To: design team
Subject: kick-off, sliding puzzle ball

Our toy-shop customers want a small puzzle for children from three years up that needs no batteries and that adults will also pick up. It is a hand-held ball with windows all round it. A coloured ball shows in every window but one, and the player shifts the balls through the empty place until each colour is home.

What it must do:
- Show at least ten ball colours. Every place needs at least four neighbouring places to move to, all equally far away, so that nobody gets stuck in a corner.
- Measure no more than 85 mm across in any direction, and weigh no more than 90 g.
- Let a thumb up to 20 mm wide make a move with no more than 10 N.
- Hold each ball in its place without rattling when the toy is shaken.
- Last 10,000 moves, with colours that do not wear off.
- Lose no piece after four drops from 0.91 m onto a hard floor, a 90 N pull or a 133 N squeeze. Anything that small is a choking hazard, so this one is not negotiable.

We plan for 300,000 a year. It sells as a cheap toy, so cost matters a great deal, in material as well as in handling.

The maker is a plastic toy moulder. Its moulds can have slides that move square to the opening direction, but none at a slant. Assembly is by hand at a bench, with simple fixtures and no space to leave toys clamped or drying.

**Design reasoning**

**What the brief comes down to**

Three cases size the toy. A thumb moves one ball with 10 N at most. A 90 N pull may act on any piece that fingers can grip. A drop brings 0.075 kg × 9.81 × 0.91 m = 0.67 J onto one spot. The slide limit and the ban on drying decide how the shell is built.

**Where the windows go**

1. *Twelve windows on the corners of an icosahedron, with eleven balls.* Each window has five neighbours, all 63.4° away. Eight windows (a cube) or twenty (a dodecahedron) give only three neighbours each, and six give only five colours. Twelve windows can also be spaced 60° apart with four neighbours each. A ball then passes closer to the seated ones, so their centres must lie at least 21.6 / 0.8165 = 26.5 mm out. That fits in 85 mm, but the toy grows, loses a way out of every place and needs two kinds of corner.

2. *Balls of 21.6 mm, seated 25.6 mm from the middle.* A moving ball passes between two seated ones. Their centres lie 58.3° from the middle of its way, so the closest it can come, at any depth, is 25.58 × sin 58.3° = 21.76 mm. That leaves a nominal 0.16 mm however hard a child presses, which moulding scatter could use up (the tolerances have still to be added up), and 0.9 mm at the normal depth. A 22 mm ball in the same window would jam when pressed deep.

3. *Hollow balls.* With a 2.2 mm wall a ball weighs about 2,610 mm³ × 0.95 mg/mm³ = 2.5 g. Solid ones would weigh 5 g each and bring the toy from 75 g to about 103 g, over the limit.

**Holding a ball and letting it go**

4. *A rim that is smaller than the ball.* The window narrows to 19.8 mm, 0.9 mm a side less than the ball. Above the throat it flares by 7° a side for the thumb. The inner rim is rounded by 0.5 mm where the ball rests.

5. *One foam ball as the only spring.* Springs behind each window would stand in the way of the moving balls. A solid rubber core is several times stiffer than foam and would take the thumb force past 10 N. The core is polyurethane foam of about 200 kPa, 31.4 mm across. The room between seated balls is 29.6 mm, so with the core centred each ball dents it by 0.92 mm. That gives 4/3 × 0.22 MPa × √6.4 × 0.92^1.5 ≈ 0.7 N, nearly 30 times the ball's weight.

6. *Tracks with a crest between windows.* Five tracks run from each window under the shell. They are lowest halfway, 30.1 mm from the middle, so a ball must go in by 6.4 mm to pass. Beyond the crest the shell slopes away, and the ball is wedged between shell and foam at about 20°. It slips out by itself if friction on one side is below tan 10° = 0.18. Bare foam grips harder than that, so the core gets a PTFE-filled lacquer with a friction of about 0.1.

**A shell without slanted slides**

7. *Twelve equal panels, one round each window.* Two half shells would mean fewer pieces, but each has five windows 63.4° off its draw, and so five slanted slides. A panel draws straight along its own window. The slots between panels are Vs with 35° sides, and the panel edges lean 31.7°, so the slots draw too.

8. *Tongues on the edges.* Each edge has a ridge and a groove, 0.65 mm and 0.7 mm deep. Their flanks lie 30° from the edge face, just under its 31.7° lean, so the last panel can still drop in between its neighbours.

9. *Solid wall over the crests.* It is 4.9 mm thick, or 3.9 mm under a slot. The balls run on it and it takes the blow of a drop. The price is material and cooling time.

**Tying sixty-seven pieces together without glue**

10. *Twenty snap-in corner caps.* Cementing the seams would need clamps and drying time. Each cap ties three panels. Three stiff lugs hook behind the panels' corners and keep the seams shut, and three prongs snap under the seams. A prong is 3.6 mm long and 1.1 mm thick and bends 0.45 mm: 1.5 × 1.1 × 0.45 / 3.6² = 5.7% strain. ABS yields near 3% and acetal near 10%, so the caps are acetal.

11. *Coloured rings with five barbed legs.* Paint would wear, so the rings are coloured through. Barb and ledge are hooked by 15°, so that a pull draws them together. With a stiff root a leg would strain 1.5 × 0.95 × 0.35 / 3.4² = 4.3%, too much for ABS, and a 90 N pull would bring ABS legs close to yield. So the rings are acetal too. The slim ring rolls as it goes in and takes part of the strain, and a well in the panel gives its edge room to dip.

12. *Balls snapped from two HDPE halves.* A bead on the cup's spigot stretches the dome's socket by 0.35 / 9.45 = 3.7%, which HDPE takes. If a ball did open, each half would still have a 21.6 mm rim, too large for the window.

**Making, per year**

- Shell panel, 3.6 million: injection-moulded ABS with no slides. The gate is on a cut-back corner that a cap hides.
- Corner cap, 6 million: injection-moulded acetal, parted at its widest line. Three square slides form the catches, because the face has no openings for steel to reach through.
- Window ring, 3.6 million: injection-moulded acetal, one run a colour. Fingers of the cavity reach down to the barbs, so there are no slides.
- Ball cup and dome, 3.3 million each: injection-moulded HDPE, one run a colour. Two slides form the cup's neck; the dome's socket is stripped off its core.
- Foam core, 300,000: a weighed charge foamed in a shut mould parted at the equator, then coated. Where the lacquer dries is still to be agreed with the maker, who has no room for it at the bench.
- Bought parts: none.

**Assembly, with the empty window on top**

1. Snap the eleven balls together.
2. Set six panels on a former, each with its ring, and tie them with five caps.
3. Add five panels with rings, and ten caps.
4. Drop six balls through the open top into the lower windows, then the core.
5. Push five balls in past the core to the upper windows.
6. Fit the last panel, its ring and five caps. Its window is the empty one, so no ball pushes against it.

**Check against the brief**

- Ten colours, four equal neighbours: met, with eleven and five.
- 85 mm: met, 72.8 mm over two opposite balls.
- 90 g: met, 75 g.
- 20 mm thumb: to be tested. The throat is 19.8 mm, and a fingertip must follow the ball to the crest. There the ball's centre lies 10.1 mm aside and 16.3 mm up, so a round 20 mm tip reaches 33.7 − (16.3 + √(20.8² − 10.1²) − 10) = 9.2 mm below the lip.
- 10 N: not shown; the estimate of 5 N has no sum behind it. With the core held, the formula in point 5 gives 0.74 × 7.3^1.5 = 15 N at the crest. How far the core's shift lowers that has to be worked out, and the foam made softer if it stays over 10 N.
- No rattle: met when new. The ball opposite the empty place shifts the core by about 0.7 N / 3.4 N/mm = 0.2 mm, and still dents it by 0.7 mm. Foam that takes a set will lose some of it; how much is to be measured after 10,000 moves.
- 10,000 moves: to be tested. A full press squeezes the core by up to 7.3 mm, 23% of its diameter, and rubs its lacquer.
- Colours: met on balls and rings, which are coloured through. Open on the core, whose black lacquer shows in the empty window and gets rubbed: its foam must be black too.
- 133 N squeeze: to be tested. A panel wedges against its neighbours with only 133 / (5 × sin 31.7°) = 51 N an edge.
- 90 N pull: missed on the caps, and to be tested once their catches are stronger. On a cap, each prong carries 30 N, 0.8 mm off the middle of a 2.9 × 1.04 mm neck: 10 MPa in tension plus 46 MPa in bending, close to acetal's yield. On a ring, each leg carries 18 N, 0.62 mm off the middle of a 2.64 × 0.89 mm neck: 8 MPa plus 32 MPa, close to ABS's yield but about two thirds of acetal's. On a panel it isn't shown: the load on each cap's catches has yet to be worked out. The caps have too little margin against choking: they need wider prongs in a larger hole, whose room between the lugs has to be worked out.
- Pull on the core: missed. Through the empty window a child can squeeze the sponge out or pick bits off. It needs a core that can neither pass the window nor tear, with the thumb force worked out anew.
- Drops: to be tested. A hard floor will probably yield the ABS where it lands. Whether the catches beside the dent still hold needs a sum first.
- Cheap: not costed. Sixty-seven pieces and their handling are the price of simple moulds. A costing of both is due before release.

One weakness lies outside the targets: nothing seals the toy, so water can reach the foam. The buyer must say whether it will be washed.

**Open points**

The model that follows still lacks these, and both hold up its release:
- a core that stays in, whole, and is black right through
- stronger catches on the caps

design.py (build123d, millimetres) builds the pieces and their assembly, and ends with product, the parts list, where each made piece names the folder of its shop programs. Its other words: bodies: what moves as one, the first standing still; joins: how the copies of a body hold; joints: a tree, each at 0 in the pose drawn; after: joints that move first; holds_by: the pair that keeps a setting, or hand, or load; stops: copies that meet at the end of a range; order: each copy with the way it comes from, and how far; show: about six seconds of the product at work; stands: false if it is held, hung or bolted down; slack: loose by nature, but captive; yearly: how many are made in a year; spec: the ratings, loads, sizes and flows of such a product; turn: leaves its place by turning; tolerances: datums, sizes and fits that matter, by piece.

FILE: design.py
"""Rainbow puzzle ball. Twelve tongued panels, tied at their corners by twenty snap-in caps, form a shell with twelve windows.
A foam core presses eleven balls into them; a thumb pushes a ball in and over a crest, and the core pops it into the empty window."""
from math import acos, atan, cos, degrees, hypot, radians, sin, sqrt, tan

from build123d import *


# Heights run from the middle of the toy along the axis of a window or a cap.
SHELL_R = 35
DRAFT, SHUT_OFF = 1, 3  # degrees, the second where steel shuts on steel
PLAY, CLOSE = 0.1, 0.05  # a side, the second on faces that locate
PLACE = 0.07  # the tolerance on such faces and on catches
EDGE_ROUND = 0.3  # in the joints
LEAD_IN, BARB_LAND = 35, 0.15  # a barb's ramp, and its blunt crest

# Shell panel
WINDOW_R, THROAT, WINDOW_FLARE = 9.9, 0.7, 7  # the throat keeps a ball in; the flare lets a 20 mm thumb push it past the crest
LIP_R, LIP_TOP, LIP_ROUND = 11.2, 33.7, 0.45
SLOT_W, SLOT_DEPTH, SLOT_FLOOR, SLOT_ROUND = 1.8, 1, 0.4, 0.4  # a V, so that a panel draws along its axis
SEAT_Z, SEAT_ROUND, TRACK_R = 30, 0.5, 11.2  # the inner rim that a ball sits in, scalloped by five tracks to the next windows
FUNNEL = 37  # degrees at which the inside falls away from the rim
CREST_R, TRACK_OFFSET = 30.1, 10  # a track is struck from behind the middle, so it runs downhill from its crest at 14 degrees
TONGUE_L, TONGUE_W, TONGUE_H = 6, 2.8, 0.65
TONGUE_AT, TONGUE_TAPER = (31.7, 3.6), 60  # the taper lets a panel go in between its neighbours
WELL_R, WELL_DEPTH, WELL_TAPER = 12.5, 0.8, 10  # for the scar of the ring's gate, and for its edge, which dips as it snaps in
GATE_FLAT = 17.8  # the corners end this far from the axis: room for a gate's scar, and a lead-in for the prongs

# Corner cap, and the bed, pockets and six-sided hole that three panels form under it
CAP_R, CAP_PROUD, CAP_ROUND = 7.6, 0.2, 0.4
PENTAGON_R, LINE_W, LINE_DEPTH, LINE_FLOOR = 6.5, 0.7, 0.35, 0.2
BED_FLOOR, BED_TAPER = 33.4, 39  # the taper lets a panel draw along its own axis
LUG_FLAT, LUG_H, LUG_ANGLE, LUG_ROUND = 4.7, 1.5, 27, 0.2
HOLE_FLAT, HOLE_FOOT, LEDGE_R = 3.1, 29.9, 4.3
PRONG_W, PRONG_T, PRONG_BARB = 3.3, 1.1, 0.5

# Window ring
RING_R, RING_TOP, RING_SHOULDER = 13.2, 33.4, 32.5
RING_FOOT, RING_CATCH = 31.9, 28.6
LEG_W, LEG_T, LEG_BARB, LEG_ROOM = 3, 0.95, 0.35, 0.5
LEG_HOOK = 15  # degrees: barb and ledge are hooked, so that a pull draws them together
LEDGE_ARC = 18  # degrees round the window

# Balls and foam core
BALL_R = 10.8  # it passes between two seated balls however deep it is pressed
BALL_WALL, SPIGOT_R, SPIGOT_H = 2.2, 9.4, 2.2
BEAD, BEAD_Z, BEAD_BACK = 0.4, 1.2, 30  # round the spigot; its back slopes so far from square
CORE_R = 15.7  # free; the seated balls dent it by 0.9
ROLL_OFF, ROLL_DIP = 6, 5  # a ball is free of its seat so many degrees along its way and so deep

SQUEEZE, PULL = 133, 90  # newtons: the abuse that a toy must bear


def height(sphere_r, r):
    """How high a sphere's skin lies at r from its axis."""
    return sqrt(sphere_r**2 - r**2)


def lean(length, angle=DRAFT):
    """How far a tapered wall moves aside over its length."""
    return length * tan(radians(angle))


def five(tilt, start=0):
    """Five axes, tilted from z and evenly spaced round it."""
    return [Rot(Z=start + 72 * k) * Rot(Y=tilt) for k in range(5)]


CAP_DOME_R, HOLLOW_R = SHELL_R + CAP_PROUD, BALL_R - BALL_WALL
PRONG_R, PRONG_CATCH, LEG_CATCH = HOLE_FLAT - CLOSE, HOLE_FOOT - PLAY, RING_CATCH - PLAY
SEATED = SEAT_Z - height(BALL_R + SEAT_ROUND, WINDOW_R + SEAT_ROUND)  # the centre of a ball in its window
STROKE = round(SEATED + BALL_R - CREST_R + PLAY, 1)  # its dip under a crest
APART = degrees(atan(2))  # from window to window
TO_CAP = degrees(acos(1 / tan(radians(36)) / tan(radians(60))))  # from a window to its five caps


def v_groove(sphere_r, width, depth, floor):
    """A groove in a sphere's skin that crosses the z axis along x."""
    with BuildPart() as groove:
        with BuildSketch(Plane.YZ.rotated((0, -APART / 2, 0))), Locations((0, sphere_r)):
            Trapezoid(2 * width - floor, 2 * depth, degrees(atan(2 * depth / (width - floor))), rotation=180)
        revolve(axis=Axis.Y, revolution_arc=APART)
    return groove.part


def twelfth():
    """The five-sided pyramid that one panel fills, with its corners cut back."""
    with BuildPart() as pyramid:
        with BuildSketch(Plane.XY.offset(SHELL_R)) as base:
            RegularPolygon(lean(SHELL_R, TO_CAP), 5)
        loft([Vertex(0, 0, 0), base.sketch])
        with BuildSketch() as flats:
            RegularPolygon(GATE_FLAT, 5, major_radius=False, rotation=36)
        extrude(flats.sketch, SHELL_R, mode=Mode.INTERSECT)
    return pyramid.part


def track():
    """A ball's way along x, from under the window to past the crest."""
    floor_r = hypot(CREST_R * sin(radians(APART / 2)) + TRACK_OFFSET, CREST_R * cos(radians(APART / 2)))
    with BuildPart() as way:
        with BuildSketch(Plane.YZ.rotated((0, APART / 3, 0))), Locations((0, floor_r - TRACK_R)):
            Circle(TRACK_R)
        revolve(axis=Axis.Y, revolution_arc=APART / 2)
    return Pos(X=-TRACK_OFFSET) * way.part


def tongue(play):
    """A V-shaped ridge that stands on z = 0, or the groove for it."""
    with BuildPart() as ridge:
        with BuildSketch(), Locations(TONGUE_AT):
            SlotOverall(TONGUE_L + 2 * play, TONGUE_W + 2 * play, rotation=90)
        extrude(amount=TONGUE_H + play / 2, taper=TONGUE_TAPER)
    return ridge.part


def barbed(r, root, catch, thick, barb, hook=0):
    """The section of a snap arm that hangs from root, with its outer face at r."""
    crest = catch + lean(barb, hook)
    tip = crest - BARB_LAND - lean(barb + CLOSE, 90 - LEAD_IN)
    return [(r - thick, root), (r - thick + lean(root - tip), tip), (r - CLOSE, tip), (r + barb, crest - BARB_LAND),
            (r + barb, crest), (r, catch), (r, root)]


def blade(root, width):
    """A snap arm's width, along y: it narrows downward from its root."""
    with BuildPart() as wedge:
        with BuildSketch(Plane.YZ), Locations((0, root)):
            Trapezoid(width, CAP_R, 90 - SHUT_OFF, rotation=180, align=(Align.CENTER, Align.MIN))
        extrude(amount=SHELL_R)
    return wedge.part


def leg(section, width):
    """A strip of a turned section under the ring's foot: a leg, or the hole for it."""
    with BuildPart() as strip:
        with BuildSketch(Plane.XZ):
            Polygon(section, align=None)
        revolve()
        add(blade(RING_FOOT, width), mode=Mode.INTERSECT)
    return strip.part


def ledge():
    """The pocket under a leg's hole, into which its barb springs."""
    end_r, floor = RING_R + LEG_ROOM, RING_CATCH - LEG_W
    with BuildPart() as pocket:
        with BuildSketch(Plane.XZ.rotated((0, 0, -LEDGE_ARC / 2))):
            Polygon((LIP_R, floor), (end_r + PLAY, floor), (end_r, RING_CATCH + lean(LEG_ROOM, LEG_HOOK)), (RING_R, RING_CATCH),
                    (LIP_R, RING_CATCH), align=None)
        revolve(revolution_arc=LEDGE_ARC)
    return pocket.part


def plug(dome_r, play):
    """A countersunk disc with three lugs: the body of a cap, or the room for it. x points to a window."""
    flat, foot = LUG_FLAT - play, BED_FLOOR - LUG_H - 2 * play
    foot_r = CAP_R + 2 * play - lean(height(SHELL_R, CAP_R) - foot, BED_TAPER)
    lug = [(x, side * (lean(x, LUG_ANGLE) + 2 * play)) for x, side in ((flat, 1), (flat, -1), (CAP_R, -1), (CAP_R, 1))]
    with BuildPart() as disc:
        with BuildSketch(Plane.XZ) as section:
            Polygon((0, foot), (foot_r, foot), (foot_r + lean(dome_r - foot, BED_TAPER), dome_r), (0, 2 * dome_r), align=None)
            Circle(dome_r, mode=Mode.INTERSECT)
            fillet(section.vertices().sort_by(Axis.X)[-1], CAP_ROUND)
        revolve()
        with BuildPart(mode=Mode.SUBTRACT) as between:
            with BuildSketch(Plane.XY.offset(BED_FLOOR)):
                Circle(CAP_R)
                with PolarLocations(0, 3):
                    Polygon(lug, align=None, mode=Mode.SUBTRACT)
            extrude(amount=foot - BED_FLOOR)
            fillet(between.edges().group_by(Axis.Z)[-1].filter_by(GeomType.LINE), EDGE_ROUND)
        fillet(disc.edges().group_by(Axis.Z)[0], LUG_ROUND)
    return disc.part


def make_shell_panel():
    """A twelfth of the shell: half a slot, a tongue and a groove on each edge, and a third of a cap's bed on each corner.
    The wall is solid over the crests: the balls run on it, and it takes the blow of a drop."""
    groove_r, well_z, back_r = RING_R + PLAY, RING_FOOT - WELL_DEPTH, RING_R - LEG_T - LEG_ROOM
    leg_hole = [(back_r, RING_CATCH), (RING_R, RING_CATCH), (RING_R + CLOSE, RING_FOOT), (back_r - CLOSE, RING_FOOT)]
    ledges = [Plane(axis).offset(HOLE_FOOT) for axis in five(TO_CAP)]
    with BuildPart() as panel:
        with BuildSketch(Plane.XZ) as section:
            Circle(SHELL_R)
            # ring groove
            Polygon((0, RING_FOOT), (WELL_R, RING_FOOT), (WELL_R + lean(WELL_DEPTH, WELL_TAPER), well_z), (groove_r, well_z),
                    (groove_r + lean(SHELL_R - well_z), SHELL_R), (0, SHELL_R), align=None, mode=Mode.SUBTRACT)
            # lip
            Polygon((0, RING_FOOT), (LIP_R, RING_FOOT), (LIP_R - lean(LIP_TOP - RING_FOOT), LIP_TOP), (0, LIP_TOP), align=None)
            # flare, throat, rim and funnel
            with BuildLine():
                flare = PolarLine((WINDOW_R - lean(THROAT), SEAT_Z + THROAT), SHELL_R, 90 - WINDOW_FLARE)
                rim = CenterArc((WINDOW_R + SEAT_ROUND, SEAT_Z), SEAT_ROUND, 180, 90 - FUNNEL)
                Line(flare @ 0, rim @ 0)
                Polyline(rim @ 1, rim @ 1 + rim % 1 * SHELL_R, flare @ 1)
            make_face(mode=Mode.INTERSECT)
            fillet(section.vertices().filter_by_position(Axis.Y, well_z - PLAY, RING_FOOT + PLAY), EDGE_ROUND)
            fillet(section.vertices().group_by(Axis.Y)[-1], LIP_ROUND)
        revolve()
        # edges: slots, tracks, grooves and tongues
        add(twelfth(), mode=Mode.INTERSECT)
        with Locations(*five(APART / 2, 36)):
            add(v_groove(SHELL_R, SLOT_W, SLOT_DEPTH, SLOT_FLOOR), rotation=(0, 0, 90), mode=Mode.SUBTRACT)
        fillet(panel.edges(Select.NEW).filter_by(lambda edge: (edge @ 0.5).length > SHELL_R - PLAY), SLOT_ROUND)
        with PolarLocations(0, 5, 36):
            add(track(), mode=Mode.SUBTRACT)
        with Locations(*five(APART / 2 - 90, 36)):
            add(tongue(PLAY), mode=Mode.SUBTRACT)
            add(tongue(0), rotation=(180, 0, 0))
        # corners: the caps' beds, the holes for their prongs and the ledges that these catch under
        with Locations(*five(TO_CAP)):
            add(plug(SHELL_R + CAP_R, CLOSE), rotation=(0, 0, 180), mode=Mode.SUBTRACT)
        with BuildSketch(*ledges):
            RegularPolygon(HOLE_FLAT, 6, major_radius=False, rotation=30)
        extrude(amount=CAP_R, mode=Mode.SUBTRACT)
        with BuildSketch(*ledges):
            Circle(LEDGE_R)
        extrude(amount=-LEDGE_R, mode=Mode.SUBTRACT)
        # holes and ledges for the ring's legs
        with PolarLocations(0, 5):
            add(leg(leg_hole, LEG_W + 2 * PLAY), mode=Mode.SUBTRACT)
            add(ledge(), mode=Mode.SUBTRACT)
    return panel.part


def make_corner_cap():
    """Three stiff lugs keep the seams of three panels shut; three prongs snap under the seams, each catching two panels."""
    to_side = degrees(atan(PENTAGON_R * cos(radians(36)) / height(CAP_DOME_R, PENTAGON_R)))
    with BuildPart() as side:  # one mitred side of the pentagon
        add(v_groove(CAP_DOME_R, LINE_W, LINE_DEPTH, LINE_FLOOR), rotation=(-to_side, 0, 0))
        split(bisect_by=Plane.YZ.rotated((0, 0, 36)))
        split(bisect_by=Plane.YZ.rotated((0, 0, -36)), keep=Keep.BOTTOM)
    with BuildPart() as prong:
        with BuildSketch(Plane.XZ):
            Polygon(barbed(PRONG_R, BED_FLOOR, PRONG_CATCH, PRONG_T, PRONG_BARB), align=None)
        extrude(amount=PRONG_W, both=True)
        add(blade(BED_FLOOR, PRONG_W), mode=Mode.INTERSECT)
    with BuildPart() as cap:
        add(plug(CAP_DOME_R, 0))
        with PolarLocations(0, 5, 90):
            add(side.part, mode=Mode.SUBTRACT)
        with PolarLocations(0, 3, 60):
            add(prong.part)
        underside = cap.faces().filter_by(Plane.XY).sort_by(Axis.Z)[-1]
        fillet(underside.inner_wires().edges(), EDGE_ROUND)
    return cap.part


def make_ring():
    """A crowned ring in the groove round a window's lip. Five legs snap through the groove's floor; the ring rolls to let them in."""
    bore_r = LIP_R + PLAY
    with BuildPart() as ring:
        with BuildSketch(Plane.XZ) as section:
            with BuildLine():
                foot = Polyline((bore_r - lean(RING_TOP - RING_FOOT), RING_TOP), (bore_r, RING_FOOT),
                                (RING_R, RING_FOOT), (RING_R - lean(RING_SHOULDER - RING_FOOT), RING_SHOULDER))
                TangentArc(foot @ 0, foot @ 1, tangent=(1, 0))
            make_face()
            fillet(section.vertices().sort_by(Axis.X)[:2], EDGE_ROUND)
        revolve()
        with PolarLocations(0, 5):
            add(leg(barbed(RING_R, RING_FOOT, LEG_CATCH, LEG_T, LEG_BARB, LEG_HOOK), LEG_W))
        fillet(ring.edges().filter_by(GeomType.CIRCLE).group_by(SortBy.RADIUS).group(RING_R - LEG_T), EDGE_ROUND)
    return ring.part


def spigot(play):
    """The section of a ball's beaded spigot, or of its socket. The bead's sloping back draws the rims together."""
    neck_r, crest_z, top = SPIGOT_R + play, BEAD_Z + lean(play, BEAD_BACK), SPIGOT_H + 3 * play
    return [(0, 0), (neck_r, 0), (neck_r, crest_z - lean(BEAD, BEAD_BACK)), (neck_r + BEAD, crest_z), (neck_r + BEAD, crest_z + BARB_LAND),
            (neck_r - CLOSE, top), (0, top)]


def make_ball_cup():
    """The half of a ball with the spigot, which snaps into the dome."""
    with BuildPart() as cup:
        with BuildSketch(Plane.XZ):
            Circle(BALL_R)
            Rectangle(BALL_R, BALL_R, align=(Align.MIN, Align.MAX), mode=Mode.INTERSECT)
            Circle(HOLLOW_R, mode=Mode.SUBTRACT)
            Polygon((HOLLOW_R, 0), *spigot(0)[1:-1], (HOLLOW_R + lean(SPIGOT_H), SPIGOT_H), align=None)
        revolve()
    return cup.part


def make_ball_dome():
    """The half of a ball with the socket."""
    with BuildPart() as dome:
        with BuildSketch(Plane.XZ):
            Circle(BALL_R)
            Circle(HOLLOW_R, mode=Mode.SUBTRACT)
            Rectangle(BALL_R, BALL_R, align=Align.MIN, mode=Mode.INTERSECT)
            Polygon(spigot(CLOSE), align=None, mode=Mode.SUBTRACT)
        revolve()
    return dome.part


def make_foam_core():
    """The only spring: polyurethane sponge of 200 kPa in a slick skin of PTFE-filled lacquer, on which the balls slide with
    a friction of 0.1. It seats each ball with 0.7 N, and a thumb moves one with 5 N."""
    with BuildPart() as core:
        Sphere(CORE_R)
    return core.part


# Windows are named by their rings: the front one and the five round it, then the same at the back.
COLOURS = {"White": "#f4f2f4", "Green": "#9cf03c", "Yellow": "#f8d847", "Navy": "#1f3490", "Blue": "#2483dc", "Purple": "#ad3580",
           "Orange": "#fc7028", "Cyan": "#6fdde6", "Red": "#ee3f55", "Pink": "#f7b4cf", "Black": "#161616", "Teal": "#12836a"}
SHELL_FINISH = "#eeeef8 plastic"
CAP_TURNS = (300, 60, 180, 300, 60, 240, 0, 0, 0, 120)  # a cap fits in three ways, with a corner toward one of its windows

FRONT = Pos(Z=CAP_DOME_R) * Rot(X=90) * Rot(Z=90)
HALVES = (FRONT, FRONT * Rot(Y=180))
WINDOW = dict(zip(COLOURS, [half * axis for half in HALVES for axis in (Rot(), *five(APART, 36))]))
CAPS = [half * axis * Rot(Z=turn) for half in HALVES for axis, turn in zip(five(TO_CAP) + five(180 - APART - TO_CAP), CAP_TURNS)]

# The window that each ball sits in; the purple one is empty.
SITS = {ball: ball for ball in COLOURS if ball != "White"} | {"Orange": "White", "Purple": "Pink", "Pink": "Orange"}
GOES = {"Orange": "Purple", "Green": "Purple", "Purple": "Purple", "Black": "Purple", "Blue": "Purple",
        "Yellow": "White", "Red": "Green", "Pink": "Pink", "Teal": "Black", "Navy": "Blue", "Cyan": "Yellow"}
BALL = {ball: WINDOW[w] * Pos(Z=SEATED) for ball, w in SITS.items()}

PANEL = {w: f"Shell panel-{k}" for k, w in enumerate(WINDOW, 1)}
CAP = {f"Corner cap-{k}": place for k, place in enumerate(CAPS, 1)}
OUT = {name: Plane(place).z_dir for name, place in (WINDOW | CAP).items()}
# The toy is built from the bottom up, with its empty window on top
UP = OUT["Purple"]
windows, caps = (sorted(names, key=lambda name: round(OUT[name].dot(UP), 1)) for names in (WINDOW, CAP))


def way_cleared(ball):
    """The moves that empty the window to which a ball goes."""
    ahead = {w: other for other, w in SITS.items()}.get(GOES[ball])
    return {**way_cleared(ahead), f"{ahead}.turn": APART} if ahead else {}


def move(ball, back=False):
    """Press the ball in, push it over the crest, and let the foam pop it out."""
    way = ((ROLL_DIP, ROLL_OFF), (STROKE, APART / 2), (ROLL_DIP, APART - ROLL_OFF), (0, APART))
    return [{"move": {f"{ball}.slide": dip, f"{ball}.turn": APART - turn if back else turn}, "seconds": 0.3} for dip, turn in way]


def put(copy, side):
    return {"put": [copy], "from": OUT[side], "travel": SHELL_R}


def tier(its_windows, its_caps):
    """Panels, each with its ring, are tongued into those that are there, and caps tie them at once."""
    return [*[put(copy, w) for w in its_windows for copy in (PANEL[w], f"{w} ring-1")], *[put(c, c) for c in its_caps]]


def load(its_windows, dip):
    """Balls go in through the last panel's place, and reach their seats from inside."""
    return [{"put": [f"@{ball}"], "path": [-OUT[w] * dip, UP * SEATED - OUT[w] * (SEATED - dip), UP * SHELL_R]}
            for ball, w in SITS.items() if w in its_windows]


def round_at(r, z, size):
    return {"at": [0, r, z], "size": size}


def flat_at(x, z, axis=Rot()):
    return {"at": (axis * Pos(x, 0, z)).position, "place": PLACE}


def sizes(seat, *features):
    """A piece's fits, measured from the face on which it seats."""
    return {"datums": [seat], "features": features}


product = {
    "name": "Rainbow puzzle ball",
    "yearly": 300000,
    "pieces": {
        "Shell panel": {"folder": "shell_panel", "material": "ABS", "finish": SHELL_FINISH},
        "Corner cap": {"folder": "corner_cap", "material": "acetal (POM)", "finish": SHELL_FINISH},
        "Foam core": {"folder": "foam_core", "material": "foam", "finish": "black paint"},
        **{f"{w} ring": {"folder": "ring", "material": "acetal (POM)", "finish": f"{COLOURS[w]} plastic"} for w in windows},
        **{f"{ball} ball {half}": {"folder": f"ball_{half}", "material": "HDPE", "finish": f"{COLOURS[ball]} plastic"}
           for ball in SITS for half in ("cup", "dome")},
    },
    "bodies": {"shell": list(PANEL.values()), **{ball: [f"{ball} ball cup-1", f"{ball} ball dome-1"] for ball in SITS}},
    "joins": [*[[c, PANEL[w], "snap"] for c in caps for w in windows if OUT[c].get_angle(OUT[w]) < APART],
              *[[f"{w} ring-1", PANEL[w], "snap"] for w in windows],
              *[[f"{ball} ball dome-1", f"{ball} ball cup-1", "snap"] for ball in SITS]],
    # A ball is caged between shell and foam and free to roll, but it doesn't rattle.
    # It can go to any of its five neighbours that is empty, and on from there; its joint is one such move
    "joints": [{"name": ball, "type": "turn-slide", "on": "shell", "moves": ball, "at": FRONT.position, "slack": True,
                "axis": -(OUT[w] + OUT[GOES[ball]]).normalized(), "about": OUT[w].cross(OUT[GOES[ball]]).normalized(),
                "range": {"slide": [0, STROKE], "turn": [0, APART]}, "after": {**way_cleared(ball), f"{ball}.slide": STROKE},
                "holds_by": ["Foam core-1", f"{ball} ball cup-1"]} for ball, w in SITS.items()],
    # The rim of the next window seats it in the same way; inward, only the squeezed foam stops it
    "stops": [{"joint": f"{ball}.slide", "at": 0, "between": [f"{ball} ball dome-1", PANEL[w]]} for ball, w in SITS.items()],
    "order": [
        *[{"group": ball, "steps": [{"put": [f"{ball} ball cup-1"]}, put(f"{ball} ball dome-1", w)]} for ball, w in SITS.items()],
        *tier(windows[:6], caps[:5]),  # on a former
        *tier(windows[6:11], caps[5:15]),
        *load(windows[:6], SEATED),
        put("Foam core-1", "Purple"),
        *load(windows[6:], STROKE),  # these five are pushed in past the core, as in play
        *tier(windows[11:], caps[15:]),  # no ball presses on the last panel
    ],
    "show": move("Orange") + move("Yellow") + move("Yellow", back=True) + move("Orange", back=True) + move("Purple"),
    "stands": False,
    "spec": {"size": [2 * SHELL_R, round(2 * (SEATED + BALL_R)), 2 * CAP_DOME_R], "grams": 75, "use": "toy, held", "drop_mm": 910,
             "work": [{"drive": "Orange.slide", "by": "finger", "out": "Orange.slide", "travel": STROKE, "newtons": 5}],
             "loads": [{"on": copy, "newtons": newtons, "way": OUT[side] * way}
                       for copy, side in ((PANEL["Purple"], "Purple"), ("Purple ring-1", "Purple"), ("Corner cap-1", "Corner cap-1"))
                       for newtons, way in ((SQUEEZE, -1), (PULL, 1))]},

    "tolerances": {
        "Shell panel": sizes([0, LIP_R + LEG_T, RING_FOOT], round_at(WINDOW_R, SEAT_Z + THROAT / 2, "JS12"),
                             round_at(LIP_R, RING_SHOULDER, "js12"), round_at(RING_R + PLAY, RING_FOOT, "JS12"),
                             flat_at(RING_R - LEG_ROOM, RING_CATCH, Pos(Y=LEG_W / 2 + 2 * PLAY)),
                             flat_at(CLOSE - LUG_FLAT, BED_FLOOR - LUG_H / 2, Rot(Y=TO_CAP)),
                             *[flat_at(-HOLE_FLAT - PRONG_BARB, z, Rot(Y=TO_CAP)) for z in (BED_FLOOR, HOLE_FOOT)]),
        "Corner cap": sizes([0, 0, BED_FLOOR], flat_at(LUG_FLAT, BED_FLOOR - LUG_H / 2), flat_at(-PRONG_R - PRONG_BARB / 2, PRONG_CATCH)),
        **{f"{w} ring": sizes([0, LIP_R + LEG_T, RING_FOOT], round_at(LIP_R + PLAY, RING_SHOULDER, "JS12"),
                              round_at(RING_R, RING_FOOT + EDGE_ROUND, "js12")) for w in windows},
        **{f"{ball} ball cup": sizes([0, BALL_R - BEAD, 0], round_at(SPIGOT_R, BEAD, "js12")) for ball in SITS},
        **{f"{ball} ball dome": sizes([0, BALL_R - BEAD, 0], round_at(SPIGOT_R + CLOSE, BEAD, "JS12")) for ball in SITS},
    },
}

if __name__ == "__main__":
    panel, cap, ring, cup, dome = make_shell_panel(), make_corner_cap(), make_ring(), make_ball_cup(), make_ball_dome()
    assembly = Compound(children=[
        *[place * panel for place in WINDOW.values()],  # Shell panel
        *[place * cap for place in CAPS],  # Corner cap
        FRONT * make_foam_core(),  # Foam core-1
        WINDOW["White"] * ring,  # White ring-1
        WINDOW["Green"] * ring,  # Green ring-1
        WINDOW["Yellow"] * ring,  # Yellow ring-1
        WINDOW["Navy"] * ring,  # Navy ring-1
        WINDOW["Blue"] * ring,  # Blue ring-1
        WINDOW["Purple"] * ring,  # Purple ring-1
        WINDOW["Orange"] * ring,  # Orange ring-1
        WINDOW["Cyan"] * ring,  # Cyan ring-1
        WINDOW["Red"] * ring,  # Red ring-1
        WINDOW["Pink"] * ring,  # Pink ring-1
        WINDOW["Black"] * ring,  # Black ring-1
        WINDOW["Teal"] * ring,  # Teal ring-1
        BALL["Green"] * cup,  # Green ball cup-1
        BALL["Green"] * dome,  # Green ball dome-1
        BALL["Yellow"] * cup,  # Yellow ball cup-1
        BALL["Yellow"] * dome,  # Yellow ball dome-1
        BALL["Navy"] * cup,  # Navy ball cup-1
        BALL["Navy"] * dome,  # Navy ball dome-1
        BALL["Blue"] * cup,  # Blue ball cup-1
        BALL["Blue"] * dome,  # Blue ball dome-1
        BALL["Purple"] * cup,  # Purple ball cup-1
        BALL["Purple"] * dome,  # Purple ball dome-1
        BALL["Orange"] * cup,  # Orange ball cup-1
        BALL["Orange"] * dome,  # Orange ball dome-1
        BALL["Cyan"] * cup,  # Cyan ball cup-1
        BALL["Cyan"] * dome,  # Cyan ball dome-1
        BALL["Red"] * cup,  # Red ball cup-1
        BALL["Red"] * dome,  # Red ball dome-1
        BALL["Pink"] * cup,  # Pink ball cup-1
        BALL["Pink"] * dome,  # Pink ball dome-1
        BALL["Black"] * cup,  # Black ball cup-1
        BALL["Black"] * dome,  # Black ball dome-1
        BALL["Teal"] * cup,  # Teal ball cup-1
        BALL["Teal"] * dome,  # Teal ball dome-1
    ])
